Process plants run dozens of motors from one supply, and their electricians need to switch, meter, isolate and repair each circuit without stopping the rest. They need a floor-standing motor control centre: a row of cubicles that shares one 415 V, 50 Hz supply with neutral.

It feeds seven 7.5 kW and two 45 kW motors at variable speed, eight 5.5 kW motors at fixed speed, and one 37 kW pump that needs a reduced starting current. It also feeds one 400 A, one 250 A and two 100 A circuits, and six small four-pole ones. A separate group of three 100 A and six small circuits has its own 400 A switch and meter.

Two armoured cables of 4 × 240 mm² with M63 glands, and all motor cables, rise from a trench. The floor has flush M12 sockets. There are aisles in front and behind. The room is dusty, occasionally drips, and reaches 35 °C. The main breaker must be replaceable without unbolting conductors, and the row extendable at one end.

We build 40 a year. We are a switchboard maker with cutting, forming, welding, machining, coating, busbar and test shops. Outside suppliers cast, mould, extrude, plate and sell electrical devices.

| Target | Limit |
|---|---|
| Length along the wall | 8,000 mm |
| Height with lifting points | 2,700 mm |
| Depth, doors shut, over handles | 1,050 mm |
| Largest lifted unit | 5,500 mm, 2,000 kg |
| Maximum demand | 850 A |
| Fault current at the supply | 45 kA, 1 s |
| Enclosure | IP52 |
| Hand controls above floor | 200 to 2,000 mm |
| Removable cover | 30 kg |
| Door opening | at least 90° |
| Cores rejoined on site | 20 |
| Padlocking off | every motor, and every feeder from 100 A |
| Selling price | €90,000 |

**Design reasoning**

**What the supply can do to the bars**

The demand of 850 A and the fault of 45 kA lead to the next standard ratings, 1,000 A and 50 kA for one second. The first peak of a 50 kA fault is about 105 kA. That peak, and not the steady current, sizes the copper and its supports.

**Sharing busbars to fit the wall**

The main bars run in a 300 mm chamber above 2,000 mm of doors. Cables come from below, so the bars stay out of their way. Upright droppers bring the supply down to the circuits.

There are eight columns of circuits. A 300 mm bus alley for each would take 2,400 mm. Three shared alleys take 900 mm. The row is 7,050 mm long over its earth terminals, and separate alleys would make it 8,550 mm, which is too long. Four cable alleys take the outgoing cables, with terminals for most of the circuits near them.

The right-hand 1,300 mm holds the separate group. Cable from the last droppers feeds it, so it needs no bus chamber. This saves four bars of 645 mm² over 1.3 m, about 30 kg of copper.

Withdrawable drawers would make every circuit quick to exchange, but each needs plug contacts, guides and shutters. They were left out to save cost. Outgoing devices are screwed to fixed plates. Only the main breaker draws out, because the brief asks for that.

**Where to cut the row for transport**

One piece would be 6,950 mm long and weigh about 2,250 kg, over both limits. Five separate sections would cut the 16 motor cores of four drives and the 24 of the eight direct starters, which pass through section walls to their terminals.

Three units avoid this: the incomer, a middle unit of 4,950 mm, and the low group. At 325 kg a metre the middle unit weighs about 1,610 kg. Two M16 eyes bear 1,000 kg at 45°, so a plain sling won't do. The unit hangs from a spreader beam by all twelve of its eyes.

**Copper that survives a short circuit**

The main bars are copper, 50.8 × 12.7 mm, on edge and 125 mm apart. At 1,000 A they carry 1000/645 = 1.55 A/mm².

At the peak, neighbouring bars push each other with 0.866 × 2×10⁻⁷ × 105,000² / 0.125 = 15.3 kN/m. With supports at most 550 mm apart, a continuous bar sees 0.73 × 15.3 × 550² / (8 × 1,366) = 309 MPa. Hard-drawn copper is allowed 375 MPa. At 100 mm spacing the stress would be 386 MPa, which is over that limit. Aluminium is cheaper, but busbar grades don't reach this strength.

The supports are slotted plates of glass-polyester laminate, 19 mm thick, through which the bars are threaded. They insulate and brace in one piece, and a router cuts them without a mould.

The earth bar is 50.8 × 6.35 mm and runs the whole length. At 30 kA it carries 93 A/mm² for one second.

**Live tails under an open main breaker**

The supply cables end on four copper tails below the main breaker. These stay live when it is open. A clear polycarbonate shroud screens them and comes off from the front. The control fuses stand through it, so they can be changed with the shroud in place.

The breaker is racked out 60 mm with its door shut. With the door open, its carriage travels another 240 mm. The breaker is then racked back halfway, where a hoist can lift it off.

**Starting and isolating the motors**

The 37 kW pump gets a star-delta starter, which cuts the starting current for less money than another drive. The eight 5.5 kW motors start direct.

Twelve larger circuits have door handles that take padlocks and hold the door while on. The seven small drives and eight direct starters have none, to save cost and door space. Their finger-safe breakers are switched and padlocked behind a locked door.

**Getting heat out of a dusty cubicle**

The drives lose 7 × 220 + 2 × 880 = 3,300 W. Sealed cubicles would suit the dust, but not that heat. Each drive door has a filter fan. The two large drives lose 1,760 W into 460 m³/h, which warms the air by 1,760 / (0.128 × 1.15 × 1,005) = 12 K. The small drives' air warms by about 7 K. In a room at 35 °C that makes up to 47 °C. The drives are rated at just their motors' 17 and 88 A, so any derating at that heat must be worked out, and larger drives fitted if it applies. Air leaves through filtered openings in doors and rear covers.

**Sheet steel for 21 kinds of door**

There are 41 doors of 21 kinds. The commonest, the direct starter's, reaches 320 a year, too few to pay for press tools. Doors, covers and carcasses are laser-cut and folded from 1.9 mm steel. Shelves and plain partitions are 1.52 mm. Carcasses are welded before powder coating. Mounting plates are galvanised and left bare, so devices earth through them.

A door is a pan 19 mm deep. Its rim stops 6 mm from the frame and squeezes an 8 mm foam strip by 25%. Hidden gooseneck hinges let the door's flange swing in, so doors can stand 8 mm apart and still open to 105°.

A one-piece rear cover 1,300 mm wide and 2,300 mm high would weigh about 46 kg. Rear covers wider than 700 mm are therefore made in two halves.

**What is bought**

Breakers, drives, starters, meters, lamps, handles, locks, fans, terminal rails, glands, gaskets and fasteners are bought. At 40 rows a year none repays its own tooling or type tests.

**Order of assembly**

1. Weld the bases and carcasses and coat them. Then equip one section at a time, from the left, because main bars slide in through a section's end before its neighbour stands there. The last tall section gets its bars from the left and is then set on the base.
2. Fit grommets, gland plates, terminal rails, front gaskets and the shroud.
3. Equip doors on the bench and hook them onto their upper pins. Screw in the lower pins.
4. Equip the mounting plates and bring them in from behind. Fit the main breaker.
5. Fit supports, droppers, main bars, earth bars and rear gaskets. Join the sections of the middle unit, wire and test.
6. On site, join the three units, land the crossing cores and close the covers.

**Check against the brief**

- Length: met, 7,050 mm.
- Height: met, 2,440 mm over the eyes.
- Depth: met, 911 mm. This counts the main breaker racked to isolated, 74 mm proud of the doors, and the rear grilles. The breaker's lid will add to this, and must stay within the 139 mm left. With its charging lever pumped out there, the depth is 1,011 mm for a moment.
- Largest unit: length met, 4,950 mm. The earth bars that cross its ends travel with its neighbours. The mass of about 1,610 kg is an estimate, to be weighed.
- Demand of 850 A: to be tested for temperature rise.
- Fault of 45 kA: to be tested. The main bars calculate at 309 MPa for 50 kA. The tails' support needs particular proof, because its slots bear on little area.
- IP52: missed at the main breaker and the three rows of miniature breakers, which stand through their doors and are IP30 there. Hinged clear lids with gaskets must cover them, the main breaker's deep enough for its isolated position. The rest is to be tested.
- Hand controls: missed. Five 400 mm compartments in a column save a third starter column, but leave their buttons little room. The highest start button stands at 1,998 mm, and 20 mm more would put it at 2,018 mm. The lowest stop buttons and selectors stand at 204 mm, and 10 mm less would put them at 194 mm. The ammeter sits close between the two rows. In the low section, the toggles of one row of miniature breakers stand at about 184 mm. That row must rise 20 mm, and room for its cores has to be worked out.
- Covers: met, about 25 kg at most.
- Door opening: met, 105° with the neighbours shut. Where a drive's door and a cable door hinge on the same post, they can't both open to 90°, because the drive door's buttons meet the other door. Whether one at a time will do is still to be asked of the buyer.
- Cores rejoined on site: met, 12. Four are control supply, and eight serve the separate group and its meter.
- Padlocking: met, though 15 small motor circuits are locked off behind their doors.
- Main breaker: met, it lifts off its carriage while the conductors stay bolted to the cassette.
- Metering: missed. The separate group's meter reads only voltage. Its 400 A breaker needs current transformers, and its door an energy meter. The group's 100 A circuits and all twelve small ones have no meters of their own, and need them unless the buyer says otherwise.
- Repair with the rest running: missed for the outgoing breakers. Their line ends stay live, so changing one stops the row or its group. They must get plug-in bases, unless the buyer allows such stops.
- Floor sockets: the bases have 16 mm holes for M12 screws, but the sockets' positions aren't known yet.
- Extension: met at the left end, where the main bars are drilled for a further joint behind a screwed cover. The holes for bolts from wall to wall must be drilled on site.
- Price: not costed, which must be done against the €90,000 before release. Fixed circuits, the star-delta starter, the low end section and untooled sheet metal serve it.

Other weak spots remain. Those 15 doors have no interlock, so a key opens them with the circuit live. Their breakers must get interlocked door handles like the other twelve, with the highest lever still under 2,000 mm when on. This adds cost and means moving the small drives' fans and lowering the direct starters' breakers, which then need new wiring runs. Lanes of about 38 mm beside the mounting plates lead cores and air to a shared space behind, so compartments aren't sealed from each other. Insulating screens with holes under 12.5 mm must close these lanes round the cores, and the cooling has to be tested with them. The longest main bars don't fit the plater's tin bath, and their joints are greased instead.

The model that follows has none of these changes yet. All of them hold up its release: the handles and screens because someone could be hurt, the lids, the breaker row's new height, the metering and the plug-in bases because the brief is missed.

design.py (build123d, millimetres) builds the pieces and their assembly, and ends with product, the parts list, where each made piece names the folder of its shop programs. Its other words: bodies: what moves as one, the first standing still; joins: how the copies of a body hold; joints: a tree, each at 0 in the pose drawn; stops: copies that meet at the end of a range; followers: pushed along until they touch; cables: drawn only; order: each copy with the way it comes from, and how far; show: about six seconds of the product at work; stands: false if it is held, hung or bolted down; mounted: what a wall, door or bench holds; yearly: how many are made in a year; spec: the ratings, loads, sizes and flows of such a product; tools: tool points with their payload. Part 1 of 6:

FILE: design.py
"""Motor control centre, fixed type: 415 V, 1000 A, 50 kA, in five bolted sections that travel as three units."""
import math
from collections import Counter, defaultdict, namedtuple
from functools import cache
from itertools import accumulate, pairwise

from build123d import *


# x runs along the lineup and y back from the door faces. Heights count from the top of the base.

# Sheet
SHEET = 1.9  # carcass, doors, covers, mounting plates, and the partitions that carry terminals
THIN = 1.52  # the other partitions, and shelves
THICK = 3.04  # gland plates and breaker tray
LONG_RADIUS = 3.2  # inside the long bends of carcass, plates and rear covers; all others have one thickness
CORNER_GAP = 0.2  # between the flanges of a pan; the weld that closes it is not drawn
# Sheet that is too large to tumble has its cut edges brushed before it is coated; the break of 0.3 is not drawn

# Main sizes
BASE = 76.2
BASE_FLANGE, BASE_WALL = 38.1, 7.94
DOORS_HIGH = 2000
BUS_CHAMBER = 300
CABLE_ROOM = 800  # under the main breaker
TALL = DOORS_HIGH + BUS_CHAMBER
DEPTH = 825
FRONT = 25  # face of the carcass
REAR = DEPTH - FRONT
MIDDLE = DEPTH / 2
WIDTH = dict(enumerate((700, 400, 600, 300, 550, 400, 500, 300, 600, 400, 300, 300, 300, 600, 400, 300), 1))  # by column
LEFT = dict(enumerate(accumulate(WIDTH.values(), initial=0), 1))
SECTIONS = {"Incomer": (1,), "Feeder": (2, 3, 4, 5), "Drive": (6, 7, 8, 9, 10), "Starter": (11, 12, 13), "Low": (14, 15, 16)}
START = {name: LEFT[columns[0]] for name, columns in SECTIONS.items()}
LENGTH = {name: sum(WIDTH[c] for c in columns) for name, columns in SECTIONS.items()}
HEIGHT = {name: DOORS_HIGH if name == "Low" else TALL for name in SECTIONS}
SECTION_OF = {c: name for name, columns in SECTIONS.items() for c in columns}
UNITS = {"Incomer": ("Incomer",), "Middle": ("Feeder", "Drive", "Starter"), "Low": ("Low",)}  # each stands on one base, and is wired, tested and shipped whole
UNIT_STARTS = {sections[0]: unit for unit, sections in UNITS.items()}
STEP = SECTIONS["Low"][0]  # the column at whose left edge the bus chamber ends
BUS_ALLEYS = (4, 8, 13)
CABLE_ALLEYS = (2, 6, 10, 16)
FED_FROM = {3: 4, 5: 4, 7: 8, 9: 8, 11: 13, 12: 13, 14: 13, 15: 14}
ALLEY_OF = {3: 2, 5: 6, 7: 6, 9: 10, 11: 10, 12: 10, 15: 16}
LINE_SIDE = {column: 1 if source > column else -1 for column, source in FED_FROM.items()}
COVER_JOINTS = (4, 8)  # columns at whose left edge two covers meet inside a section

# Carcass
FACE = 30  # sealing face beside an opening
WIDE_FACE = 55  # where a cover is screwed on
LIP = 15
CLEAR = 1  # between a sheet's edge and a lip
INSIDE = REAR - FRONT - 2 * (LIP + CLEAR)
PLATE_Y, METER_PLATE_Y = 330, 175  # faces of the mounting plates
PLATE_FLANGE, PLATE_SIDE, PLATE_FOOT = 40, 40, 58
PLATE_SCREW_X, PLATE_SCREW_Y, PLATE_SCREW_Z = 90, 28, 14
SHELF_FLANGE, TAIL_FLANGE = 28, 60
RUNNER, RUNNER_COLUMN = (480, 445), 9  # wide and long, under the large drives' plate
SLING_HOLE, SLING_Z = 25, 1960  # in that plate
HEADROOM, PLATE_STOP, PLATE_STOP_SCREW = 6, (25, 42), 30  # over that plate; the legs of the angle that takes its top, and its screws under the deck's face
TERMINAL_FLANGE, TERMINAL_LIP = 40, 30  # of a cable alley's partition, beyond the middle of the alley, and the lip that stiffens its edge
ALLEY_FACE = SHEET - THIN / 2  # of that partition, from the column's edge
TIE_SLOT, TIE_SPAN = (3, 8), 44  # pairs of slots for cable ties
SITE_TIE_Y, SITE_TIE_Z = (90, 160), (420, 640, 880, 1330, 1560)  # those for the site's cables in a cable alley
CLEARANCE = {8: 9, 10: 11, 12: 13, 16: 17}  # holes for bolts
COUPLING, COUPLING_Y, COUPLING_Z = 8, (70, DEPTH - 70), (200, 1800)  # bolts from wall to wall between two units; the upper pair is at the step only
COUPLING_HOLE = CLEARANCE[COUPLING]
TIE_BOLT, TIE_THREAD, TIE_BOLT_Y = 70, 20, (120, DEPTH - 120)  # M8 from lifting bar to lifting bar
TIE_PILOT = (6.8, 25)
BASE_BOLT, BASE_BOLT_X, BASE_BOLT_Y = 8, 100, 43
ANCHOR_X, ANCHOR_Y, ANCHOR_HOLE = 200, 23, 16  # for M12x30 screws into flush floor sockets; a spanner reaches them from the channel's open side
LIFTING_BAR = (50.8, 19.05)
TIE_BOLT_Z = TALL - SHEET - LIFTING_BAR[1] / 2
LIFTING_BAR_X = SHEET + LIFTING_BAR[0] / 2
EYE_THREAD, EYE_X, EYE_Y = 16, 33, 66
CUT_CORNER, SMALL_CORNER = 10, 5  # radii in the corners of large and small openings
RISER_OPENING, DROPPER_OPENING = (410, 465), (100, 465)  # in the decks
TRAY_FLANGE, TRAY_SHORT = 40, 10  # the breaker tray ends so far before the cassette's back
GLAND_PLATES = {"Alley gland plate": (320, 260, 190), "Low gland plate": (230, 260, 190), "Incomer gland plate": (560, 260, 590)}  # wide, deep, y
GLAND_RIM = 25
GLAND, GLAND_THREAD, GLAND_NUT, GLAND_X = 63, 12, (70, 6), (-80, 80)  # gland M63 for each of two armoured cables, 4 x 240 mm2 and 538 A
GLAND_BORE, GLAND_LUG, GLAND_LUG_Y = 56, (24, 20), 52  # the earth lug on its lock nut: wide and high, and from the axis
SHROUD_THICK, SHROUD_WIDE, SHROUD_FOOT, SHROUD_SIDE = 2, 630, 10, 750  # its lower edge, and the top of its sides
SHROUD_SCREWS, SHROUD_TILT = [(x, CABLE_ROOM - 15) for x in (100, 600)], 35  # it tips out through the door at that angle

# Doors and covers
GAP = 8
PAN = 19
GASKETS, GASKET_EDGE = {"front": (15, 8), "rear": (15, 9)}, 0.5  # the pans' rims squeeze them by 25 and 33% at their fixings, and by 15 and 22% midway along the longest edges
GASKET_BEVEL, GASKET_SLIT = 5, 3  # a rim lands 4 inside the front strip's flat; on the hinge side the strip is slit narrower, and the rim rides up its bevel
GASKET_RELIEF = (6.5, 19)  # from an opening's corner, where the door's corner swings 2.2 deeper
REAR_JOINT, WHOLE_COVER = 6.5, 700  # a wider rear cover is in two halves, so that none weighs over 25 kg; they squeeze a strip between them
COVER_SCREW_X, COVER_SCREW_Z = 46, 42
LONG_COVER = 1000  # a wider one has screws in the middle too
REAR_SCREW_X, REAR_SCREW_Z = 20, 200
REAR_VENTS, REAR_VENT_Z = {5: "Rear filter", 7: "Rear filter", 9: "Exhaust fan"}, 1850
END_COVER, END_WINDOW, END_SCREW_GRID = (700, 200), (630, 124), (670, 158)
PILOT, SCREW_HOLE, SCREW_SLOT = 3.8, 5.5, 12  # for tapping screws 4.8; the slot leaves 3.6 each way
COVER_PILOT, SUPPORT_HOLE = 4.4, 6.5  # for tapping screws 5.5
COVER_SHOULDER, COVER_HOLE, COVER_COLLAR = 7.5, 11, 15  # the play takes up the welded carcass's error

# Hinges and locks
PIVOT = 7.5  # from the door's face and edge
PIVOT_X = GAP / 2 + PIVOT
PIN, PIN_HOLE, PIN_SHANK, PIN_CHAMFER = 5, 5.3, 7, 0.5
PIN_THREAD, PIN_LONG, DOG, DOG_LONG, DOG_HOLE = 6, 16, 4, 3.2, 4.3  # the lower pin is a dog-point set screw
HINGE_THICK, HINGE_NOSE, HINGE_REACH, HINGE_POST = 9.53, 5.2, 20, 12
HINGE_ROOT, HINGE_HEEL = 3.5, 8  # inside and outside radii
HINGE_FOOT = (70, 5)  # welded along the rail
HINGE_X, HINGE_Y = (HINGE_REACH + HINGE_POST, HINGE_REACH + HINGE_FOOT[0]), (FRONT - PIVOT - HINGE_FOOT[1], FRONT - PIVOT)  # the foot, from the pivot
HINGE_PLAY, DOOR_LIFT = 0.3, 3.5  # the lower pin sets the play
PINTLE_COLLAR, LUG_STAND = 2, 5  # from the door's flanges to the hinge arms, which meet its rim near the welded corners
MIDDLE_HINGE_Z = DOORS_HIGH / 2  # a door of full height has a third hinge, which holds its long edge on the gasket
HINGE_TAB, HINGE_TAB_SLOT = (30, 14), 6.3  # in that door, wide and deep; the slot lies along the door's face, so the third pin takes only the gasket's push
DOOR_SWING = 105  # where the rim meets both hinge arms, and the restraint rope has run out of slack
DOOR_OPEN = 100  # for work inside
STAY_BEND = 9  # the radius on which the rope then leaves each hole
STAY, STAY_HOLE, STAY_Y = 3, 3.5, 11  # wire rope 2, 2.3 kN, in a PVC sheath; its holes, and the place of the one in the door's top flange
STAY_X = defaultdict(lambda: 165, {  # from the hinge edge, where its loop hangs clear of the devices
    **dict.fromkeys(("Incoming cable door", "Main breaker door", "Meter door"), 200), **dict.fromkeys(("Direct starter door", "Small feeder door"), 180),
    **dict.fromkeys(("Low outgoing door", "Outgoing door", "High outgoing door"), 140), **dict.fromkeys(("Long MCB door", "Short MCB door"), 75)})
LOCK_INSET = 65
LOCK_FLATS = 20.2  # of the lock's 22.5 hole
CAM_GRIP, CAM_RAMP = 7, 2.8  # behind the frame's lip, and the rise of its ramps
CAM_WIDE, CAM_FLAT, CAM_THICK, CAM_TIP = 24, 4, 4, 5.5  # its flat bears on the lip; the tip's ramp is so long
CAM_REACH = LOCK_INSET - FACE + CAM_GRIP

# Door fittings
DEVICE_HOLE, DEVICE_BODY = 22.5, 22  # 22 mm hole and 22 mm device
KEYWAY = (3.2, 1.6)  # wide and deep, at the top of a rotary switch's 22 mm hole
METER, METER_CUTOUT = 96, 92.4  # meter 96 in cutout 92.4
METERS = ("Digital meter", "Power meter", "Feeder meter", "Ammeter", "CT ammeter")
INSTRUMENT_FRONT, DISPLAY_SUNK, KEY, KEY_PITCH = 7, 2, (9, 7), 15
DISPLAYS = {  # wide and high, its height over the middle, the number of keys in a row, and the heights of the rows
    "Digital meter": ((58, 26), 20, 4, (-4,)), "Power meter": ((76, 56), 8, 4, (-34,)), "Feeder meter": ((58, 62), 6, 3, (-36,)), "Ammeter": ((84, 62), 11, 0, ()),
    "Keypad": ((44, 22), 22, 3, (-8, -26)), "Large keypad": ((56, 42), 30, 3, (-20, -35, -50)),
}
DIAL_PIVOT, DIAL_RADIUS, DIAL_TICKS, TICK, TICK_DEEP, POINTER = (25, -14), 46, 13, (7, 0.8), 0.3, (44, 1.2)  # an ammeter's quadrant scale
SWITCH_FRONT, SWITCH_THROW, STOP_TRAVEL = 7, 45, 5  # the throw in degrees to each side
SELECTOR_PLATE = 48
KNOB_Y = -SWITCH_FRONT - 0.3
GRILLES = {  # across, its cutout, and the number of slats
    **dict.fromkeys(("Filter fan", "Large filter fan", "Outlet filter"), (204, 177, 14)),
    **dict.fromkeys(("Exhaust fan", "Rear filter"), (323, 292, 23)),
}
GRILLE_FRONT, SLAT_PITCH = 12, 12
FILTER_DEEP, CUTOUT_PLAY = 24, 0.8
FAN_BLADES, FAN_PITCH = 5, 35  # degrees
FANS = {"Filter fan": (120, 52, 65), "Large filter fan": (172, 70, 65), "Exhaust fan": (260, 100, 120)}  # frame, motor, and depth behind the face
FAN_RIM, GUARD_PITCH = 3, 9
KEYPAD, LARGE_KEYPAD, KEYPAD_RIM = (58, 88), (72, 125), 4
BEZEL, BEZEL_CUTOUT, FASCIA = (330, 290), (284, 244), (270, 230)
BEZEL_FRONT, FASCIA_PLAY = 14, 5
BARB, SPIGOT = 0.5, 11  # clips behind the sheet, and how far an escutcheon reaches in
LEGEND, LEGEND_THICK, LEGEND_TOP, LEGEND_RING = (44, 14), 0.76, 27, 32  # its field, wide and high; the top edge over its device, and the ring under the bezel
LABEL_THICK = 1.5
LABELS = {"Name plate": (140, 42), "Section label": (150, 36), "Door label": (90, 25), "Alley label": (70, 15)}
LABEL_X, LABEL_Z = 65, 30
NAME_SCREWS = [(-65, 0), (65, 0)]
NAME_PILOT, NAME_HOLE = 2.3, 3.4  # for tapping screws 2.9
DEVICE_PITCH, WIDE_PITCH = 50, 60
TAG, TAG_GAP = (48, 12), 3  # between a tag and the device under it
TAGGED = {  # the heights of the devices that have one
    **dict.fromkeys(METERS, METER), "Keypad": KEYPAD[1], "Large keypad": LARGE_KEYPAD[1], "Selector": SELECTOR_PLATE}
POLE, MCB_WINDOW = 17.8, 48  # the 46 of a fixed cover, and 2 for the play of a door on its pivots
MCB = 4 * POLE
MCB_ROWS = {"Long": (6, (145,)), "Short": (3, (120, 280))}  # breakers in a row, heights of the rows in their door
HANDLES = {"Small": (72, 54, 80, 28), "Medium": (95, 70, 145, 18), "Large": (130, 86, 135, 26)}  # escutcheon, hub, reach and width of the lever
HANDLE_THROW, HANDLE_BASE, LEVER_ROOT = 90, 12, (78, 32)  # the large lever is wider next to its hub
LEVER_BACK, LEVER_THICK = 30, 22  # from the door's face
STEPPED_HEAD, STEPPED_STEP = (30, 36, 22), (36, 52)  # the medium lever's head: wide, thick, and behind the axis; from the axis, where it steps down to the grip
STEPPED_GRIP = 16  # thick
PADLOCK_SLIDE, PADLOCK_SUNK = (-16, 50, -5, 5), 3
LEVER_FLUTES, LEVER_FLUTE = (60, 80, 100), (4, 1.5)  # across that lever: from its axis; wide and deep
ESCUTCHEON_SCREWS, ESCUTCHEON_WELL, ESCUTCHEON_HEAD = 88, (10, 3), (8, 2)  # in the large escutcheon: apart; diameters and depths
BRACKET_Y, BRACKET_FOOT, BRACKET_RIM, BRACKET_SCREW = 69.5, 44, 35, (36, 20)
BRACKET_HEEL, BRACKET_TAPER = 65, (15, 200)  # the legs deepen to this height between those distances from the face
BRACKET_WIDE = {"Long": 460, "Short": 360}  # wider than they are deep, to clear the brake's ram
BRACKET_WINDOW, LEG_WINDOW = 80, (120, 150)  # between two rows, and in the leg before the site cables' entry

# Switchgear
RAIL, RAIL_HIGH, RAIL_TROUGH, RAIL_LIP, RAIL_HOLE, RAIL_SLOT, RAIL_END = 35, 7.5, 27, 1, 5.3, 15, 15  # DIN rail 35 x 7.5
DEEP_RAIL, DEEP_RAIL_LIP, DEEP_RAIL_SPAN = 15, 1.5, 570  # DIN rail 35 x 15 under the site's terminals; 100 N midway between two screws bends it 0.7
RAILS = {  # length, distance of the two screws, and what is clipped on it
    "Control set": (320, 290, ("Control breaker", "Control breaker", "Meter breaker", "Shorting terminals", "Earth terminal")),
    "Meter fuse set": (170, 140, ("Meter fuses", "Earth terminal")),
    "Direct starter": (200, 180, ("Contactor", "Motor breaker")),
    "Star-delta starter": (350, 320, ("Main contactor", "Large contactor", "Star contactor", "Timer")),
    "Long rail": (450, 400, ("Miniature breaker",) * MCB_ROWS["Long"][0]),
    "Short rail": (240, 190, ("Miniature breaker",) * MCB_ROWS["Short"][0]),
}
END_CLAMP, END_CLAMP_HOOK = (8, 44, 28), 4  # wide, high and deep; behind the rail's face
RAIL_GAPS = {"Miniature breaker": 0, "Contactor": 60}  # on a rail that starts with this device; the others have one clamp between two devices
MOUTH_HIGH, MOUTH_DEEP = 22, 10  # a rail device's terminals over its foot, and how far a core enters
WIRE_HIGH = RAIL_HIGH + MOUTH_HIGH
MCB_STEPS = [(44, -42, 42), (68, -22.5, 22.5)]  # modular device with a nose 45 high
CLIPPED = {  # width, poles, and the steps (deep, z0, z1) of the case
    "Miniature breaker": (MCB, 4, MCB_STEPS),
    **dict.fromkeys(("Meter breaker", "Meter fuses"), (MCB, 4, MCB_STEPS)),
    "Shorting terminals": (60, 6, [(42, -42, 42), (50, -14, 14)]),
    "Earth terminal": (20, 2, [(42, -42, 42)]),
    "Control breaker": (2 * POLE, 2, MCB_STEPS),
    "Motor breaker": (45, 3, [(55, -48, 48), (78, -22.5, 22.5)]),
    "Contactor": (45, 3, [(62, -135, 40), (88, -24, 24), (82, -90, -48), (70, -130, -106)]),  # with its overload relay, and under that the ammeter's current transformer
    "Main contactor": (75, 3, [(85, -140, 62), (118, -35, 35), (110, -122, -70)]),
    **dict.fromkeys(("Large contactor", "Star contactor"), (75, 3, [(85, -62, 62), (118, -35, 35)])),
    "Timer": (22.5, 3, [(70, -42, 42), (95, -24, 24)]),
}
COMB, COMB_PIN = (16, 18), (4, 1.5, 11.5)  # comb at 17.8
MCCBS = {"Drive": (75, 130), "Group": (75, 130), "Small": (90, 140), "Medium": (105, 165), "Large": (140, 255)}
MCCB_DEPTH, MCCB_SHOULDER, OPERATOR_DEPTH, TUNNEL_DEEP = 85, 70, 45, 16
CT_MODULES = {"Small": 36, "Medium": 60, "Large": 80}  # length of the three current transformers and fused voltage taps on a metered breaker's load end
TUNNEL_HIGH = {size: 50 if size == "Large" else WIRE_HIGH for size in MCCBS}
DRIVES = {"Small drive": (130, 260, 175), "Large drive": (250, 550, 225)}
DRIVE_TERMINALS, DRIVE_WELL = 50, 20  # behind a drive's front and inside its ends
AUXILIARIES = {  # the column of control terminals on a device's front: height over the plate, z, length
    **{name: (RAIL_HIGH + steps[1][0], 0, 2 * steps[1][2] - 4) for name, (_, _, steps) in CLIPPED.items() if name.lower().endswith(("contactor", "timer"))},
    "Motor breaker": (RAIL_HIGH + CLIPPED["Motor breaker"][2][0][0], 32, 32),
    "Contactor CT": (RAIL_HIGH + CLIPPED["Contactor"][2][-1][0], -118, 12),
    **{f"{size} breaker": (MCCB_DEPTH, 28 - MCCBS[size][1] / 2, 32) for size in ("Drive", *HANDLES)},
    **{f"{size} CT module": (MCCB_SHOULDER, -(MCCBS[size][1] + long) / 2, 44) for size, long in CT_MODULES.items()},
    **{name: (deep, -high / 4, 52) for name, (_, high, deep) in DRIVES.items()},
}
AUXILIARY_PITCH, AUXILIARY_DEEP = 4, 3
SPLITTER, SPLITTER_POLE, SPLITTER_Z = (100, 126), 60, 685  # the low section's distribution block: high and deep
SPLITTER_PITCH = 12
SPLITTER_PORTS = {**{k: (394 + k * SPLITTER_PITCH, 35) for k in range(3)}, "line": (440, 240)}  # y and mm2
TRANSFORMER_FOOT, TRANSFORMER_COIL = (182, 90), (100, 75)
TRANSFORMER_CORE, WINDING_TERMINALS = (150, 52, 129), (30, 66, 52)  # the terminals: apart, before the plate, above and below the middle
CT_HIGH, CT_TERMINALS = 45, (20, 43, 22.5)  # the terminals: apart, behind the bar's middle, and high
FUSE_BASE, FUSE_BASE_Y = (376, 110), (-70, 30)  # on the tails: wide and high, and its faces from the bars' middle
FUSE_CARRIER, FUSE_CARRIER_Y, FUSE_WINDOW_PLAY = (27, 80), -100, 6  # wide and high; its face stands through the shroud
EAR = 4  # what a device's screw passes through
HASP, HASP_APART, HASP_HOLE = (3, 14, 16), 22, 7  # beside a toggle: each cheek's thickness, length and height
BLADE, BLADE_Y, BLADE_GRIP = (22, 5), 12, 10  # on the end of a breaker's shaft
FUNNEL = (8, 5)  # deep, and the error to each side from which it leads the blade into the handle
ACB_X, ACB_Z = 305, 1198  # middle of the fascia
FASCIA_Y = 55
COLLAR_WALL, COLLAR_Y, COLLAR_DRAFT = 4, 28, 7  # from there forward the fascia's collar narrows at each side, so that the door swings over an isolated breaker
BEZEL_SLEEVE, TRUCK_Y = 30, 95  # how far the bezel reaches in round that collar, and the front of the breaker's case
ACB_GRIP, ACB_GRIP_AT = (100, 30), (220, 130)  # pockets for hands or hooks
CASSETTE, CASSETTE_Y = (450, 430), (110, 390)
CASSETTE_BACK = CASSETTE_Y[1] - 20  # inside
CASSETTE_TAPS, PAD_TAPS = 17, 25  # depths of the threads in its floor and its terminals
CASSETTE_BOLT, CASSETTE_BOLTS = 10, [(x, y) for x in (-180, 180) for y in (160, 340)]
ACB_POLES = (-150, -50, 50, 150)
PAD_Z = 90  # upper and lower terminals from the breaker's middle
PULL_OUT, RACKING = 240, 60  # travel of the carriage in the cassette, door open; and of the breaker on the carriage from connected to isolated, door shut, with test halfway
CHEEK_Y, CHEEK_HIGH, CARRIAGE_Y = 40, 70, 50  # the cassette's guides and the carriage reach so far forward; drawn out, the breaker's centre of mass is 100 behind the carriage's edge
CASSETTE_ROOM, CARRIAGE_RAIL, CARRIAGE_FLOOR = (430, 390), (8, 70), 4
SLIDE_KEY, SLIDE_KEY_Z, KEY_INSET, SLIDE_PLAY = (80, 12), (-175, -150), 10, 0.2
STAB, STAB_POCKET, STAB_DEEP = (50, 12), (60, 28), 17  # the cassette's fixed contacts
FINGERS, FINGER = 5, (8, 6, 24)  # on each face of a stab: wide, high and long
ARC_VENT, ARC_VENT_Y, ARC_PLATES = (70, 110), 280, (5, 20)  # over each pole; so many gaps between its splitter plates, so far apart
SHUTTER, SHUTTER_Z, SHUTTER_DROP, SHUTTER_ROOM = (380, 3), (-122, 150), 30, 9  # wide and thick, its edges when raised, and its recess in the breaker's back
SHUTTER_STUDS, SHUTTER_STUD = [(x, z) for x in (-100, 100) for z in (-100, 100)], (8, 16, 3)  # shank, head, and the head's thickness
SHUTTER_FIN, SHUTTER_DWELL, SHUTTER_RAMP = (8, 45), 26, 40  # the fin by which the breaker lifts it: thick and high, and the lengths of its level and sloping edge
LEVER_AT, CLOSE_AT, TRIP_AT = (-20, 74), (-50, -42), (28, -42)  # on the fascia
FLAGS_AT, FASCIA_SCREWS = [(-44, 11), (31, 11), (46, 62)], [(-88, 90), (-88, -48), (-44, -84)]  # the flags tell of spring, contacts and position
TRIP_UNIT_X, TRIP_DISPLAY_Z, TRIP_DIAL_Z, RACKING_AT = 108, 42, -6, (-4, -98)
LEVER_STAND, LEVER_SWING, BUTTON_TRAVEL = 20, 60, 3

# Busbars
BAR_WIDE, BAR_THICK = 50.8, 12.7  # hard-drawn, R300; 1.55 A/mm2 at 1000 A
DROPPER_WIDE, DROPPER_THICK = 38.1, 15.875  # 1.24 A/mm2 at 750 A; 105 kA peak gives 290 MPa between supports and 300 over the clamp
BAR_THREAD, BAR_HOLE, BAR_END, BAR_PITCH = 12, 13.5, 20, 40  # bar end 50
LAP = 2 * BAR_END + BAR_PITCH
LAP_START = 30  # right of a joint between sections
BUS_Z, BUS_Y, PHASE_PITCH = 2140, 477.5, 125
PHASES = ("L1", "L2", "L3", "N")
PHASE_Y = [BUS_Y + (1.5 - k) * PHASE_PITCH for k in range(len(PHASES))]
DROPPERS = {4: 4, 8: 3, 13: 4}  # by bus alley; the fourth is the neutral
BAR_SIDE = {"Incomer": -1, "Feeder": 1, "Drive": -1, "Starter": 1}  # neighbours lap face to face
PAD_Y = PHASE_Y[2]
DECK_Z = DOORS_HIGH + WIDE_FACE
SUPPORT_THICK, SUPPORT_BODY, SUPPORT_SCREWS, SUPPORT_FOOT = 19.05, 460, 496, 25
SUPPORT_TOE, SUPPORT_CAP, SUPPORT_CORNER = 14, 20, 7  # beyond a screw, over the bars, and the outline's radius
SUPPORT_X = (130, 575, 1125, 1650, 2200, 2750, 3300, 3820, 4370, 4920, 5420)  # 550 apart at most: 105 kA peak gives 310 MPa, and IEC 60865 allows hard-drawn bars 375
DROPPER_SUPPORT_Z, SUPPORT_ARCH = (1220, 1680), (400, 16)  # a support bridges the window's edging and the straps
DROPPER_FEET = (1428, 1195, 970, 970)  # by phase; each ends over the clamp of the next
SLOT_PLAY, SLOT_RELIEF, SLOT_RELIEF_INSET = 0.8, 3.2, 2.1  # of the bars in their supports, of which the epoxy takes 0.24; the corners are relieved for the cutter
TAP_Z = (1525, 1330, 1070, 1070)  # the phases' terminal clamps step down, with their screws in full view from the rear; the neutral's faces the front
TAP_BLOCK, TAP_JAW, TAP_BODY, TAP_PORT_Y = (54, 184), 20, 44, DROPPER_THICK / 2 + 20
TAP_WAYS, TAP_PORTS, PORT_DEEP = (240, 35), (24, 38, 52, 66, 80), 22  # mm2 of its middle way and of the others, which lie so far above and below
NUT_PLATE = (38.1, 12.7)
CRANK_Z = 1820  # up to here the risers stand edge to edge, and a fault bends them the stiff way
RISER_SUPPORT_BODY, RISER_SUPPORT_FOOT = 410, 22
CRANK_RADIUS = 2 * BAR_THICK  # inside
TAIL_FOOT = 520
EARTH_THICK, EARTH_Z, EARTH_OUT, EARTH_THREAD = 6.35, 95, 50, 10
EARTH_POST = (38.1, 12.7, 120)
SITE_EARTHS = (5, 30)  # so many holes, so far apart, for the site cables' earths; in a cable alley they start beside the earth post, in view of the door
EARTH_POST_X = (60, LEFT[2] + 60, LEFT[6] + 60, LEFT[11] - 60, LEFT[14] - 60, LEFT[17] - 60)

# Wiring
CORES = {1: 2.5, 2.5: 3.5, 6: 5, 10: 6, 16: 8, 25: 9, 35: 10, 120: 18, 240: 25}  # mm2 of a flexible single core: its diameter
CORE_BEND, CORE_GAP = 3, 2  # radius in diameters, and the air between two cores
WAY_CORES = {"Large breaker": 240, "Medium breaker": 120, "Small breaker": 35, "Group breaker": 16, "Drive breaker": 6, "Motor breaker": 6}  # mm2
STAR_DELTA_CORES, ROW_CORE, NEUTRAL_CORE, EARTH_CORE, ARMOUR_CORE, SUPPLY_CORE, CONTROL_CORE = (16, 10), 25, 120, 35, 120, 2.5, 1  # mm2
PHASE_COLOURS = ("#c8281e", "#e8c020", "#2456b8", "#1b1e24")
CONTROL_COLOUR, EARTH_COLOUR = "grey", "green yellow"
WIRE_Y = PLATE_Y - WIRE_HIGH
SIDE_LANE = PLATE_SIDE / 2  # cores pass between a plate's flange and the partition
CHANNEL_Y, BUS_ALLEY_Y, CONTROL_BUS_Y, BEHIND_Y, NEUTRAL_Y = (PLATE_Y + PLATE_FLANGE + more for more in (-20, -14, 14, 24, 39))
CONTROL_BUS_Z, EARTH_LEAD_Z = (1045, 1051), 250
JOG, LONG_JOG = 45, 70  # the lengths in which a core changes its lane
TAP_WINDOW, WINDOW_CORNER = [(372, 528, 965, 1175), (482, 528, 965, 1435), (482, 653, 1225, 1435), (607, 653, 1225, 1630), (607, 722, 1420, 1630)], 15  # y0, y1, z0, z1 of its steps
STRAP_Z, STRAP_Y, STRAP_SPAN = (420, 640, 880, *range(1200, 1700, 100)), range(360, 700, 100), 46  # straps of 530 N on the tap cores' upright and level runs; a 400 A way's 30 kA peak gives each 380 N
WIREWAY, WIREWAY_Z = 25, sum(CONTROL_BUS_Z) / 2  # for the control supply, from the incomer to the first cable alley
EDGING, EDGING_RIM = 2, 6
MEMBRANE, WINDOW_SPARE, MEMBRANE_LAP = 2, 8, 8
SITE_ENTRIES = {3: 230, 16: 200}  # heights of the blank windows for the miniature breakers' site cables
SITE_ENTRY, SITE_ENTRY_Y = (40, 90), 230
TERMINAL_BLOCKS = {1: (6, 56, 42), 2.5: (6, 56, 42), 6: (8, 56, 42), 16: (12, 56, 50), 35: (16, 60, 60), 120: (32, 100, 92), 240: (40, 100, 100)}  # by mm2: wide, long, deep; the two largest bear 269 and 415 A
OUTLET_Z = {3: 132, 5: 84, 7: 84, 9: 194, 11: 76, 12: 148}  # a motor's highest core over its door's foot
OUTLET_RISE = {5: 68, 12: 120}  # to terminals above those of the neighbour
OUTLET_LIFT = {12: 30}  # over the neighbour's line cores
LOWEST_RISE, RISE_LANE = {5: 155, 7: 155, 9: 202, 11: 153}, 55  # the lowest ways' cores climb in the alley, so that no site terminal is under 200 from the gland plate; the highest motor core's lane
COMB_FEED = 90  # over the middle of a row of miniature breakers
SUB_SLOT, SUB_STACK = (150, 104), 26  # where the sub-incomer's cores pass its plate, one over another
SUB_SLOT_Z = (533, TAP_Z[2] + SUB_STACK)  # load and line cores
CLEAT, CLEAT_HOLE, CLEAT_SCREWS = (210, 127), 30, 180  # over each slot
CLEAT_Z = (SUB_SLOT_Z[0] + 2, SUB_SLOT_Z[1] - 2)  # the cores start to bend toward the breaker in it
BRACE_X, BRACE_BACK, BRACE_Z, BRACE_SCREW, BRACE_HOLE = 250, 720, (990, 1160), 18, 16  # on the line cores; its screws beyond its body, and the hole for the control supply
RUN_BRACE_Z, RUN_BRACE_WIDE, RUN_BRACE_HOLE = (1160, 1560), 230, 24  # on the cores that rise from the distribution block; a hole takes the two of one pole
ROW_LASHING_Z = 445  # a strap round the six cores that go down to the short rows of miniature breakers
LASHING_X = range(485, 700, 50)  # straps round the load cores, which lie side by side: 30 kA peak gives each 350 N
LOOM_X, LOOM_Y, LOOM_ON_DOOR = 42, (105, 75, 44), 24  # a door's loom from the hinge side; its y in the lane, past the lip, at the lip, and on the door
LOOM_SPAN, LOOM_LOWEST, LOOM_TIE, LOOM_PITCH = 210, 65, 30, 3  # its upright length and lowest start, the straight at each tie, and from wire to wire
LOOM_LOOP, LOOM_LOOP_Z = 36, 40  # where a door is too low for that length its loom lies in a loop: its reach, and its legs from the loom's ends
TIE, TIE_BEND, TIE_ALONG, TIE_HOLE, TIE_HOLE_Y = 1.5, 2, 20, 3.5, 10  # a loom's ties; their place on the straight, and the hole in the carcass's lip
TRUNK_Y, TRUNK_DROP, LINK_Y, DOOR_BOND = 90, 125, 74, 83  # wires behind a door's devices
STUB = 15  # a wire leaves its terminal straight

# Fasteners
HEXAGONS = {6: (10, 4, 5.2, 1), 8: (13, 5.3, 6.8, 1.25), 10: (16, 6.4, 8.4, 1.5), 12: (18, 7.5, 10.8, 1.75), 16: (24, 10, 14.8, 2)}  # across flats, head, nut, pitch
WASHER = (29, 3)  # conical washer, pressed flat
BAR_BOLTS = {"Bar bolt": 45, "Dropper bolt": 50, "Terminal bolt": 35}
EARTH_BOLT_LENGTHS = {"Earth bolt": 25, "Earth lap bolt": 30}
SHORT_BOLT, EYE_SHANK = 16, 27
COVER_THREAD = 9.5
STRIP, STRIP_FOOT, STRIP_WEB, STRIP_END, STRIP_BESIDE = 0.76, 10, 14, 8, 8.5  # a door's earth strip, and how far left of the loom it stands
STRIP_TAB, STRIP_SLOT_Y = (6.3, 8), 13

RIGHTWARD, LEFTWARD, BACK, FORWARD, UP, DOWN = (1, 0, 0), (-1, 0, 0), (0, 1, 0), (0, -1, 0), (0, 0, 1), (0, 0, -1)


# ---------------------------------------------------------------- What each door carries
# A fitting is (piece, x from the column's left edge, z); a negative z counts down from the door's top.

def spread(count, pitch):
    """Evenly spaced about 0."""
    return [(k - (count - 1) / 2) * pitch for k in range(count)]


def row(x, z, *devices, pitch=DEVICE_PITCH):
    """Lamps and buttons, each on a legend plate of its own."""
    return [(piece, x + k * pitch, z) for k, device in enumerate(devices) for piece in ("Legend plate", device)]


def tag_over(x, z, high):
    return "Tag", x, z + high / 2 + TAG_GAP + TAG[1] / 2


def tagged(device, x, z):
    return [(device, x, z), tag_over(x, z, TAGGED[device])]


def motor_controls(x, meter, *lower_row):
    """A meter over two rows of two lamps and buttons."""
    left, z = x - DEVICE_PITCH / 2, -185
    return [*tagged(meter, x, -95), *row(left, z, "Green lamp", "Start button"), *row(left, z - WIDE_PITCH, *lower_row)]


def selected_controls(x, meter, *lower_row):
    return [*motor_controls(x, meter, *lower_row), *tagged("Selector", x, -310)]


def feeder_lamps(x, z):
    return row(x, z, "Red lamp", "Green lamp", "Amber lamp")


def breaker_tags(x, kind):
    """One over each miniature breaker."""
    count, rows = MCB_ROWS[kind]
    return [tag_over(x + u, z, MCB_WINDOW) for z in rows for u in spread(count, MCB)]


Door = namedtuple("Door", "wide high hinge fittings handle label", defaults=((), None, True))  # handle: size, x, z, degrees clockwise from the right; every lever is off when level and on when upright


def outgoing_door(high):
    return Door(400, high, "right", row(170, -62, "Red lamp", "Green lamp", pitch=WIDE_PITCH), ("Small", 200, high / 2 - 20, 180))


DOORS = {
    "Incoming cable door": Door(700, CABLE_ROOM, "left"),
    "Main breaker door": Door(700, 800, "left", [("Breaker bezel", ACB_X, ACB_Z - CABLE_ROOM), ("Name plate", 128, -93)]),
    "Meter door": Door(700, 400, "left", [
        *row(225, -60, *[f"{colour} lamp" for colour in ("Red", "Yellow", "Blue", "Red", "Green", "Amber", "Red", "Amber")]),
        *tagged("Digital meter", 140, -160), ("Main stop", 245, -160), *tagged("Power meter", 350, -160), ("Control switch", 455, -160), *tagged("Digital meter", 560, -160)]),
    "Alley door": Door(400, 1000, "left", [("Alley label", 200, 555)], label=False),
    "Long MCB door": Door(600, 300, "left", breaker_tags(300, "Long")),
    "Star-delta door": Door(600, 700, "left", selected_controls(100, "CT ammeter", "Amber lamp", "Stop button"), ("Small", 435, -232, 90)),
    "Large feeder door": Door(600, 1000, "left", [*tagged("Feeder meter", 100, -95), *feeder_lamps(190, -90)], ("Large", 280, -365, 0)),
    "Right-hand drive door": Door(550, 500, "right", [*selected_controls(450, "Digital meter", "Stop button", "Amber lamp"), *tagged("Keypad", 332, -95), ("Filter fan", 195, -157)]),
    "Left-hand drive door": Door(500, 500, "left", [*selected_controls(100, "Digital meter", "Amber lamp", "Stop button"), *tagged("Keypad", 218, -95), ("Filter fan", 325, -265)]),
    "Medium feeder door": Door(500, 500, "left", [*tagged("Feeder meter", 100, -95), *feeder_lamps(190, -90)], ("Medium", 280, -260, 90)),
    "Large drive door": Door(600, 1000, "right", [
        *motor_controls(500, "Digital meter", "Stop button", "Amber lamp"), *tagged("Large keypad", 500, -370), *tagged("Selector", 500, -490),
        ("Outlet filter", 310, -157), ("Large filter fan", 310, 165)], ("Small", 165, -318, 0)),
    "Direct starter door": Door(300, 400, "left", [
        *row(55, -78, "Start button", "Green lamp", "Amber lamp"), *tagged("Ammeter", 105, -172), *row(80, -272, "Stop button"), *tagged("Selector", 160, -272)]),  # from 204 to 1998 above the floor
    "Small feeder door": Door(300, 400, "left", [*feeder_lamps(55, -58), *tagged("Feeder meter", 105, -152)], ("Small", 150, -282, 90)),
    "Sub-incomer cable door": Door(600, 700, "left"),
    "Sub-incomer door": Door(600, 900, "left", [("Section label", 350, -55)], ("Large", 410, 170, 90)),
    "Sub-meter door": Door(600, 400, "left", [
        *tagged("Digital meter", 110, -95), *row(230, -75, "Red lamp", "Yellow lamp", "Blue lamp", pitch=WIDE_PITCH), *row(260, -165, "Red lamp", "Green lamp", pitch=WIDE_PITCH)]),
    "Short MCB door": Door(400, 400, "right"),
    "Low outgoing door": outgoing_door(300),
    "Outgoing door": outgoing_door(400),
    "High outgoing door": outgoing_door(500),
    "Tall alley door": Door(300, 2000, "right", label=False),
}
COLUMN_DOORS = {  # from the bottom up
    1: ["Incoming cable door", "Main breaker door", "Meter door"],
    2: ["Alley door"] * 2,
    3: ["Long MCB door", "Star-delta door", "Large feeder door"],
    5: ["Right-hand drive door"] * 4,
    6: ["Alley door"] * 2,
    7: ["Left-hand drive door"] * 3 + ["Medium feeder door"],
    9: ["Large drive door"] * 2,
    10: ["Alley door"] * 2,
    11: ["Direct starter door"] + ["Direct starter door", "Small feeder door"] * 2,
    12: ["Direct starter door"] * 5,
    14: ["Sub-incomer cable door", "Sub-incomer door", "Sub-meter door"],
    15: ["Short MCB door", "Low outgoing door", "Outgoing door", "High outgoing door", "Outgoing door"],
    16: ["Tall alley door"],
}
LEVELS = {c: list(accumulate([DOORS[d].high for d in COLUMN_DOORS[c]] if c in COLUMN_DOORS else [DOORS_HIGH // 2] * 2, initial=0)) for c in WIDTH}
BUS_LABEL_Z = {"Feeder": 515, "Drive": 515, "Starter": 555}
MCB_DOORS = {"Long MCB door": "Long", "Short MCB door": "Short"}
LAMPS = {"Red lamp": "#8e2436", "Yellow lamp": "#f0c820", "Blue lamp": "#2f9ae8", "Green lamp": "#157a44", "Amber lamp": "#ee5a28"}
KNOBS = {"Selector": "Selector knob", "Control switch": "Control grip"}
ROUND_FITTINGS = (*LAMPS, "Start button", "Stop button", "Main stop", *KNOBS)
CUTOUTS = {
    **dict.fromkeys(METERS, (METER_CUTOUT, METER_CUTOUT)),
    **{name: (cutout, cutout) for name, (_, cutout, _) in GRILLES.items()},
    "Keypad": tuple(size - 2 * KEYPAD_RIM for size in KEYPAD),
    "Large keypad": tuple(size - 2 * KEYPAD_RIM for size in LARGE_KEYPAD),
    "Breaker bezel": BEZEL_CUTOUT,
}
HANDLE_HOLE, HANDLE_FLATS, SPIGOT_PLAY = 40, 36, 0.4
BEHIND_DOOR = {  # the y of a device's terminals
    **dict.fromkeys(LAMPS, 45), **dict.fromkeys(("Start button", "Stop button", "Main stop"), 48), **dict.fromkeys(("Keypad", "Large keypad"), 22),
    **{name: back for name, (_, _, back) in FANS.items()},
    **dict.fromkeys(("Selector", "Control switch", *METERS), 60),
}

# Behind each door, besides the breaker on its handle's axis: (piece, x, z above the door's foot)
GEAR = {
    "Meter door": [("Control transformer", 170, 165), ("Control set", 460, 180)],
    "Long MCB door": [("Group breaker", 380, 235)],
    "Star-delta door": [("Star-delta starter", 300, 300)],
    "Right-hand drive door": [("Small drive", 330, 250), ("Drive breaker", 135, 250)],
    "Left-hand drive door": [("Small drive", 170, 250), ("Drive breaker", 365, 250)],
    "Large drive door": [("Large drive", 430, 500)],
    "Direct starter door": [("Direct starter", 150, 300)],
    "Sub-incomer door": [("Meter fuse set", 150, 510)],
}
METERED = ("Star-delta door", *[f"{size} feeder door" for size in CT_MODULES])
FIXINGS = {  # screw holes about a device's middle
    **{f"{size} breaker": [(way * (w / 2 - 12), way * (h / 2 - 30)) for way in (-1, 1)] for size, (w, h) in MCCBS.items()},
    **{name: [(way * apart / 2, 0) for way in (-1, 1)] for name, (_, apart, _) in RAILS.items()},
    "Small drive": [(0, -140), (0, 140)],
    "Large drive": [(x, z) for x in (-100, 100) for z in (-285, 285)],
    "Control transformer": [(-83, 0), (83, 0)],  # two of its four feet
    "Distribution block": [(way * (2 * SPLITTER_POLE + 14), 0) for way in (-1, 1)],
}


def height_on(door, z):
    return z if z > 0 else door.high + z


def lock_places(door):
    x = door.wide - LOCK_INSET if door.hinge == "left" else LOCK_INSET
    return [(x, z) for z in (LOCK_INSET, *[door.high / 2] * (door.high == DOORS_HIGH), door.high - LOCK_INSET)]


def stay_x(name):
    return STAY_X[name] if DOORS[name].hinge == "left" else DOORS[name].wide - STAY_X[name]


def stay_holes(*names, x0=0, y=FRONT + TIE_HOLE_Y):
    """In the lip of the rail over those doors, for their restraint ropes."""
    return sorted({(x0 + stay_x(name), y) for name in names})


def loom_heights(door):
    """Where a door's loom turns up in the carcass, and where it turns level on the door."""
    return max(door.high - TRUNK_DROP - LOOM_SPAN, LOOM_LOWEST), door.high - TRUNK_DROP


def tie_heights(column, hinge):
    """Of the holes in the lip on that side of a column, for the looms of the doors that are hinged there."""
    return [foot + loom_heights(DOORS[name])[0] + TIE_ALONG for _, name, foot in compartments(column) if name in CIRCUITS and DOORS[name].hinge == hinge]


def gear_behind(name, foot):
    """What is screwed to the mounting plate behind a door: (piece, x, z, what is clipped on it)."""
    door = DOORS[name]
    gear = [(piece, x, foot + z, RAILS[piece][2] if piece in RAILS else ()) for piece, x, z in GEAR.get(name, ())]
    if door.handle:
        size, x, z, _ = door.handle
        gear.append((f"{size} breaker", x, foot + height_on(door, z), ()))
    return gear


def gear_of(column):
    return [item for name, foot in zip(COLUMN_DOORS[column], LEVELS[column]) for item in gear_behind(name, foot)]


def lean(piece, column):
    """Degrees: an outgoing breaker lies with its line end toward the busbars."""
    return 90 * LINE_SIDE[column] if piece.endswith(("breaker", "module")) and piece not in CLIPPED and column in ALLEY_OF else 0


def fixings(piece, column):
    return [(v, -u) if lean(piece, column) else (u, v) for u, v in FIXINGS[piece]]


def side_by_side(pieces):
    """(piece, its middle) for devices centred on a rail."""
    edges = list(accumulate([CLIPPED[piece][0] + RAIL_GAPS.get(pieces[0], END_CLAMP[0]) for piece in pieces], initial=0))
    return [(piece, (a + b - edges[-1]) / 2) for piece, (a, b) in zip(pieces, pairwise(edges))]


# ---------------------------------------------------------------- Hole patterns, from a section's or a column's left edge

def offset_of(column):
    return LEFT[column] - START[SECTION_OF[column]]


def corners(x0, x1, z0, z1, inset_x, inset_z):
    return [(x, z) for x in (x0 + inset_x, x1 - inset_x) for z in (z0 + inset_z, z1 - inset_z)]


def cover_spans(section):
    return list(pairwise([0, *[offset_of(c) for c in SECTIONS[section] if c in COVER_JOINTS], LENGTH[section]]))


def front_covers(section):
    """(x0, x1, z0, z1) of the covers over the bus chamber and the bus alley."""
    top = [(x0, x1, DOORS_HIGH, TALL) for x0, x1 in cover_spans(section) if section != "Low"]
    return top + [(offset_of(c), offset_of(c) + WIDTH[c], *levels) for c in SECTIONS[section] if c in BUS_ALLEYS for levels in pairwise(LEVELS[c])]


def screws_of(x0, x1, z0, z1):
    """A front cover's screws: at the corners, and in the middle of the longest cover."""
    middle = [((x0 + x1) / 2, z) for z in (z0 + COVER_SCREW_Z, z1 - COVER_SCREW_Z) if x1 - x0 > LONG_COVER]
    return corners(x0, x1, z0, z1, COVER_SCREW_X, COVER_SCREW_Z) + middle


def cover_screws(section, low=0, high=TALL):
    return [(x, z) for cover in front_covers(section) for x, z in screws_of(*cover) if low < z < high]


def rear_screw_heights(wide, high):
    middle = spread(2, 2 * REAR_SCREW_Z) if wide > WHOLE_COVER else [0]
    return REAR_SCREW_Z, *[high / 2 + z for z in middle], high - REAR_SCREW_Z


def rear_screws(x0, x1, high):
    middle = [((x0 + x1) / 2, z) for z in (REAR_SCREW_X, high - REAR_SCREW_X) if x1 - x0 > LONG_COVER]
    return [(x, z) for x in (x0 + REAR_SCREW_X, x1 - REAR_SCREW_X) for z in rear_screw_heights(x1 - x0, high)] + middle


def rear_rail_screws(section):
    """In the rear rail of a floor or roof."""
    return [(x, z) for span in cover_spans(section) for x, z in rear_screws(*span, HEIGHT[section]) if z < FACE]


def coupling_holes(column):
    """(y, z) of the bolts and nuts through the two walls at a column's left edge; inside a unit its base holds them together."""
    return [(y, z) for y in COUPLING_Y for z in COUPLING_Z[:2 if column == STEP else 1] if SECTION_OF[column] in UNIT_STARTS]


def gland_plates(section):
    """(piece, x, y) on a section's floor."""
    names = {1: "Incomer gland plate", **dict.fromkeys(CABLE_ALLEYS, "Alley gland plate"), 16: "Low gland plate"}
    return [(names[c], offset_of(c) + WIDTH[c] / 2, GLAND_PLATES[names[c]][2]) for c in SECTIONS[section] if c in names]


def gland_screws(name, x=0, y=0):
    wide, deep, _ = GLAND_PLATES[name]
    return corners(x - wide / 2, x + wide / 2, y - deep / 2, y + deep / 2, GLAND_RIM / 2, GLAND_RIM / 2)


def plate_face(column):
    return METER_PLATE_Y if column == 1 else PLATE_Y


def plate_screw_xs(column):
    return PLATE_SCREW_X, WIDTH[column] - PLATE_SCREW_X


def plate_screws(column):
    """Into the shelves, and into the stop of the plate that stands on the runner; the other plates of the tall sections hang from the deck."""
    shelves = LEVELS[column][1:-1]
    used = shelves[-1:] if column == 1 else (shelves[0], shelves[-1]) if SECTION_OF[column] == "Low" else shelves[:1]
    heights = [z + PLATE_SCREW_Z for z in used] + [DECK_Z - PLATE_STOP_SCREW] * (column == RUNNER_COLUMN)
    return [(x, z) for z in heights for x in plate_screw_xs(column)]


def bracket_size(kind):
    """Width over the legs, foot and top of an MCB bracket."""
    rows = MCB_ROWS[kind][1]
    return BRACKET_WIDE[kind], rows[0] - BRACKET_RIM, rows[-1] + BRACKET_RIM


def bracket_screws(kind):
    """Two in each foot, through upright slots in the plate: the loaded bracket is set to the window of the shut door, and tightened from behind."""
    wide, _, top = bracket_size(kind)
    return corners(-wide / 2, wide / 2, BRACKET_HEEL, top, *BRACKET_SCREW)


def inner_faces(column):
    """The faces of the walls or partitions at a column's two sides."""
    columns = SECTIONS[SECTION_OF[column]]
    return SHEET if column == columns[0] else THIN / 2, WIDTH[column] - (SHEET if column == columns[-1] else THIN / 2)

def cable_windows(column):
    """(y0, y1, z0, z1) round the cores of each way that pass the barrier at a column's left edge."""
    windows = [(SITE_ENTRY_Y - SITE_ENTRY[0] / 2, SITE_ENTRY_Y + SITE_ENTRY[0] / 2, z - SITE_ENTRY[1] / 2, z + SITE_ENTRY[1] / 2) for c, z in SITE_ENTRIES.items() if c == column]
    for cores in PASSES[column].values():
        ys, zs = zip(*[(y + way * (across / 2 + WINDOW_SPARE), z + way * (across / 2 + WINDOW_SPARE)) for y, z, across in cores for way in (-1, 1)])
        windows.append((round(min(ys)), round(max(ys)), round(min(zs)), round(max(zs))))
    return windows


def terminal_rail_screws(alley):
    """Heights: at both ends, and between them as evenly as the gaps between the blocks allow."""
    blocks = sorted([z + way * (TERMINAL_BLOCKS[size][0] / 2 + RAIL_END) for way in (-1, 1)] for _, z, size in TERMINALS[alley])
    first, last = blocks[0][0], blocks[-1][1]
    gaps, count = [(low, high) for (_, low), (high, _) in pairwise(blocks) if low < high], math.ceil((last - first) / DEEP_RAIL_SPAN)
    even = [first + k * (last - first) / count for k in range(1, count)]
    between = [min((min(max(z, low), high) for low, high in gaps), key=lambda free: abs(free - z)) for z in even]
    return [round(z) for z in (first, *between, last)]


def open_side(alley):
    """A cable alley is open to the rear along the section's wall."""
    return -1 if alley == SECTIONS[SECTION_OF[alley]][0] else 1


def earth_post_in(column):
    return next(x for x in EARTH_POST_X if LEFT[column] < x < LEFT[column + 1])


def earth_bar_span(section):
    k = list(SECTIONS).index(section)
    return -EARTH_OUT if k == 0 else EARTH_POST_X[k] - BAR_END, LEFT[17] + EARTH_OUT if section == "Low" else EARTH_POST_X[k + 1] + BAR_END


PLATE_COLUMNS = [c for c in COLUMN_DOORS if c not in CABLE_ALLEYS]
HUNG_COLUMNS = [c for c in PLATE_COLUMNS if SECTION_OF[c] != "Low" and c != RUNNER_COLUMN]
END_SCREWS = [(MIDDLE + i * END_SCREW_GRID[0], BUS_Z + j * END_SCREW_GRID[1]) for i in (-0.5, 0.5) for j in (-0.5, 0.5)]
EARTH_TERMINAL_X = (-EARTH_OUT / 2, LEFT[17] + EARTH_OUT / 2)
EARTH_BOLTS = {x: MIDDLE + EARTH_THICK * (x in EARTH_POST_X[1:-1]) for x in EARTH_POST_X}  # the y under their heads
POLE_X = [WIDTH[1] / 2 + x for x in ACB_POLES]
PADS = [(x, way * PAD_Z) for x in ACB_POLES for way in (-1, 1)]
PAD_BOLTS = [(x, z + v) for x, z in PADS for v in spread(2, BAR_PITCH)]
TRAY_Z = ACB_Z - CASSETTE[1] / 2
SHROUD_Y = PLATE_Y - THIN - SHROUD_THICK
TAIL_SUPPORT, TAIL_SUPPORT_Y, TAIL_SUPPORT_Z = (440, 195), 367.5, CABLE_ROOM + FACE
CT_Z = TAIL_SUPPORT_Z - CT_HIGH
FUSE_Z = CT_Z - FUSE_BASE[1]
TAIL_SUPPORT_SCREWS = [(x, 290) for x in (150, 550)]
SUB_INCOMER_X = DOORS["Sub-incomer door"].handle[1]
CLEAT_FIXINGS = [(SUB_INCOMER_X + x, z) for x in spread(2, CLEAT_SCREWS) for z in CLEAT_Z]
BRACE_FIXINGS = [(BRACE_X, BRACE_Z[0] - BRACE_SCREW), (BRACE_X, BRACE_Z[1] + BRACE_SCREW)]
RUN_BRACE_SCREWS = spread(2, RUN_BRACE_WIDE + 2 * BRACE_SCREW)
RUN_BRACE_FIXINGS = [(WIDTH[15] / 2 + x, z) for x in RUN_BRACE_SCREWS for z in RUN_BRACE_Z]


# ---------------------------------------------------------------- Sketches

def face_on(y):
    """Plane parallel to the doors; it takes (x, z)."""
    return Plane.XZ.offset(-y)


def side_on(x):
    """Plane parallel to the walls; it takes (y, z)."""
    return Plane.YZ.offset(x)


def level(z):
    return Plane.XY.offset(z)


def rectangles(plane, wide, high, at=((0, 0),), radius=0):
    with BuildSketch(plane) as sketch:
        with Locations(*at):
            RectangleRounded(wide, high, radius) if radius else Rectangle(wide, high)
    return sketch.sketch


def spans(plane, *limits, radius=0):
    """Rectangles by their limits (u0, u1, v0, v1)."""
    with BuildSketch(plane) as sketch:
        for u0, u1, v0, v1 in limits:
            with Locations((u0, v0)):
                Rectangle(u1 - u0, v1 - v0, align=Align.MIN)
        if radius:
            fillet(sketch.vertices(), radius)
    return sketch.sketch


def circles(plane, diameter, at=((0, 0),)):
    with BuildSketch(plane) as sketch:
        with Locations(*at):
            Circle(diameter / 2)
    return sketch.sketch


def slots(plane, wide, long, at, angle=0):
    with BuildSketch(plane) as sketch:
        with Locations(*at):
            SlotOverall(long, wide, rotation=angle)
    return sketch.sketch


def flatted(plane, diameter, across, at=((0, 0),)):
    """Circles with two upright flats, which keep a lock or handle from turning in its door."""
    with BuildSketch(plane) as sketch:
        with Locations(*at):
            Circle(diameter / 2)
            with GridLocations(across + diameter, 0, 2, 1):
                Rectangle(diameter, diameter, mode=Mode.SUBTRACT)
    return sketch.sketch


def keyways(plane, at=((0, 0),), play=0):
    return rectangles(plane, KEYWAY[0] - play, 2 * (KEYWAY[1] - play), [(x, z + DEVICE_HOLE / 2) for x, z in at])


def folded(plane, line, thick=SHEET, radius=None):
    """Section of a sheet with one face on the line and its metal to the left of it."""
    points, radius = [Vector(point) for point in line], radius or thick
    normals = [(b - a).normalized().rotate(Axis.Z, 90) for a, b in pairwise(points)]
    others = [p + (m + n) * (thick / (1 + m.dot(n))) for p, m, n in zip(points, [normals[0], *normals], [*normals, normals[-1]])]
    with BuildSketch(plane) as section:
        Polygon(*points, *reversed(others), align=None)
        for point, other, (m, n) in zip(points[1:], others[1:], pairwise(normals)):
            outer, inner = (point, other) if m.cross(n).Z > 0 else (other, point)
            fillet(section.vertices().sort_by_distance(inner)[0], radius)
            fillet(section.vertices().sort_by_distance(outer)[0], radius + thick)
    return section.sketch


# ---------------------------------------------------------------- Base

def channel(length):
    """Along x, open toward -y, the back of its web on y = 0."""
    with BuildPart() as part:
        extrude(spans(side_on(0), (-BASE_FLANGE, 0, 0, BASE)), length)
        extrude(spans(side_on(0), (-BASE_FLANGE, -BASE_WALL, BASE_WALL, BASE - BASE_WALL)), length, mode=Mode.SUBTRACT)
    return part.part


def along_base(unit, inset, rear=False):
    """So far inside both ends of each of a unit's sections, from its left end, or on a rear channel from its right."""
    joints = accumulate((LENGTH[section] for section in UNITS[unit][::-1 if rear else 1]), initial=0)
    return [x for x0, x1 in pairwise(joints) for x in (x0 + inset, x1 - inset)]
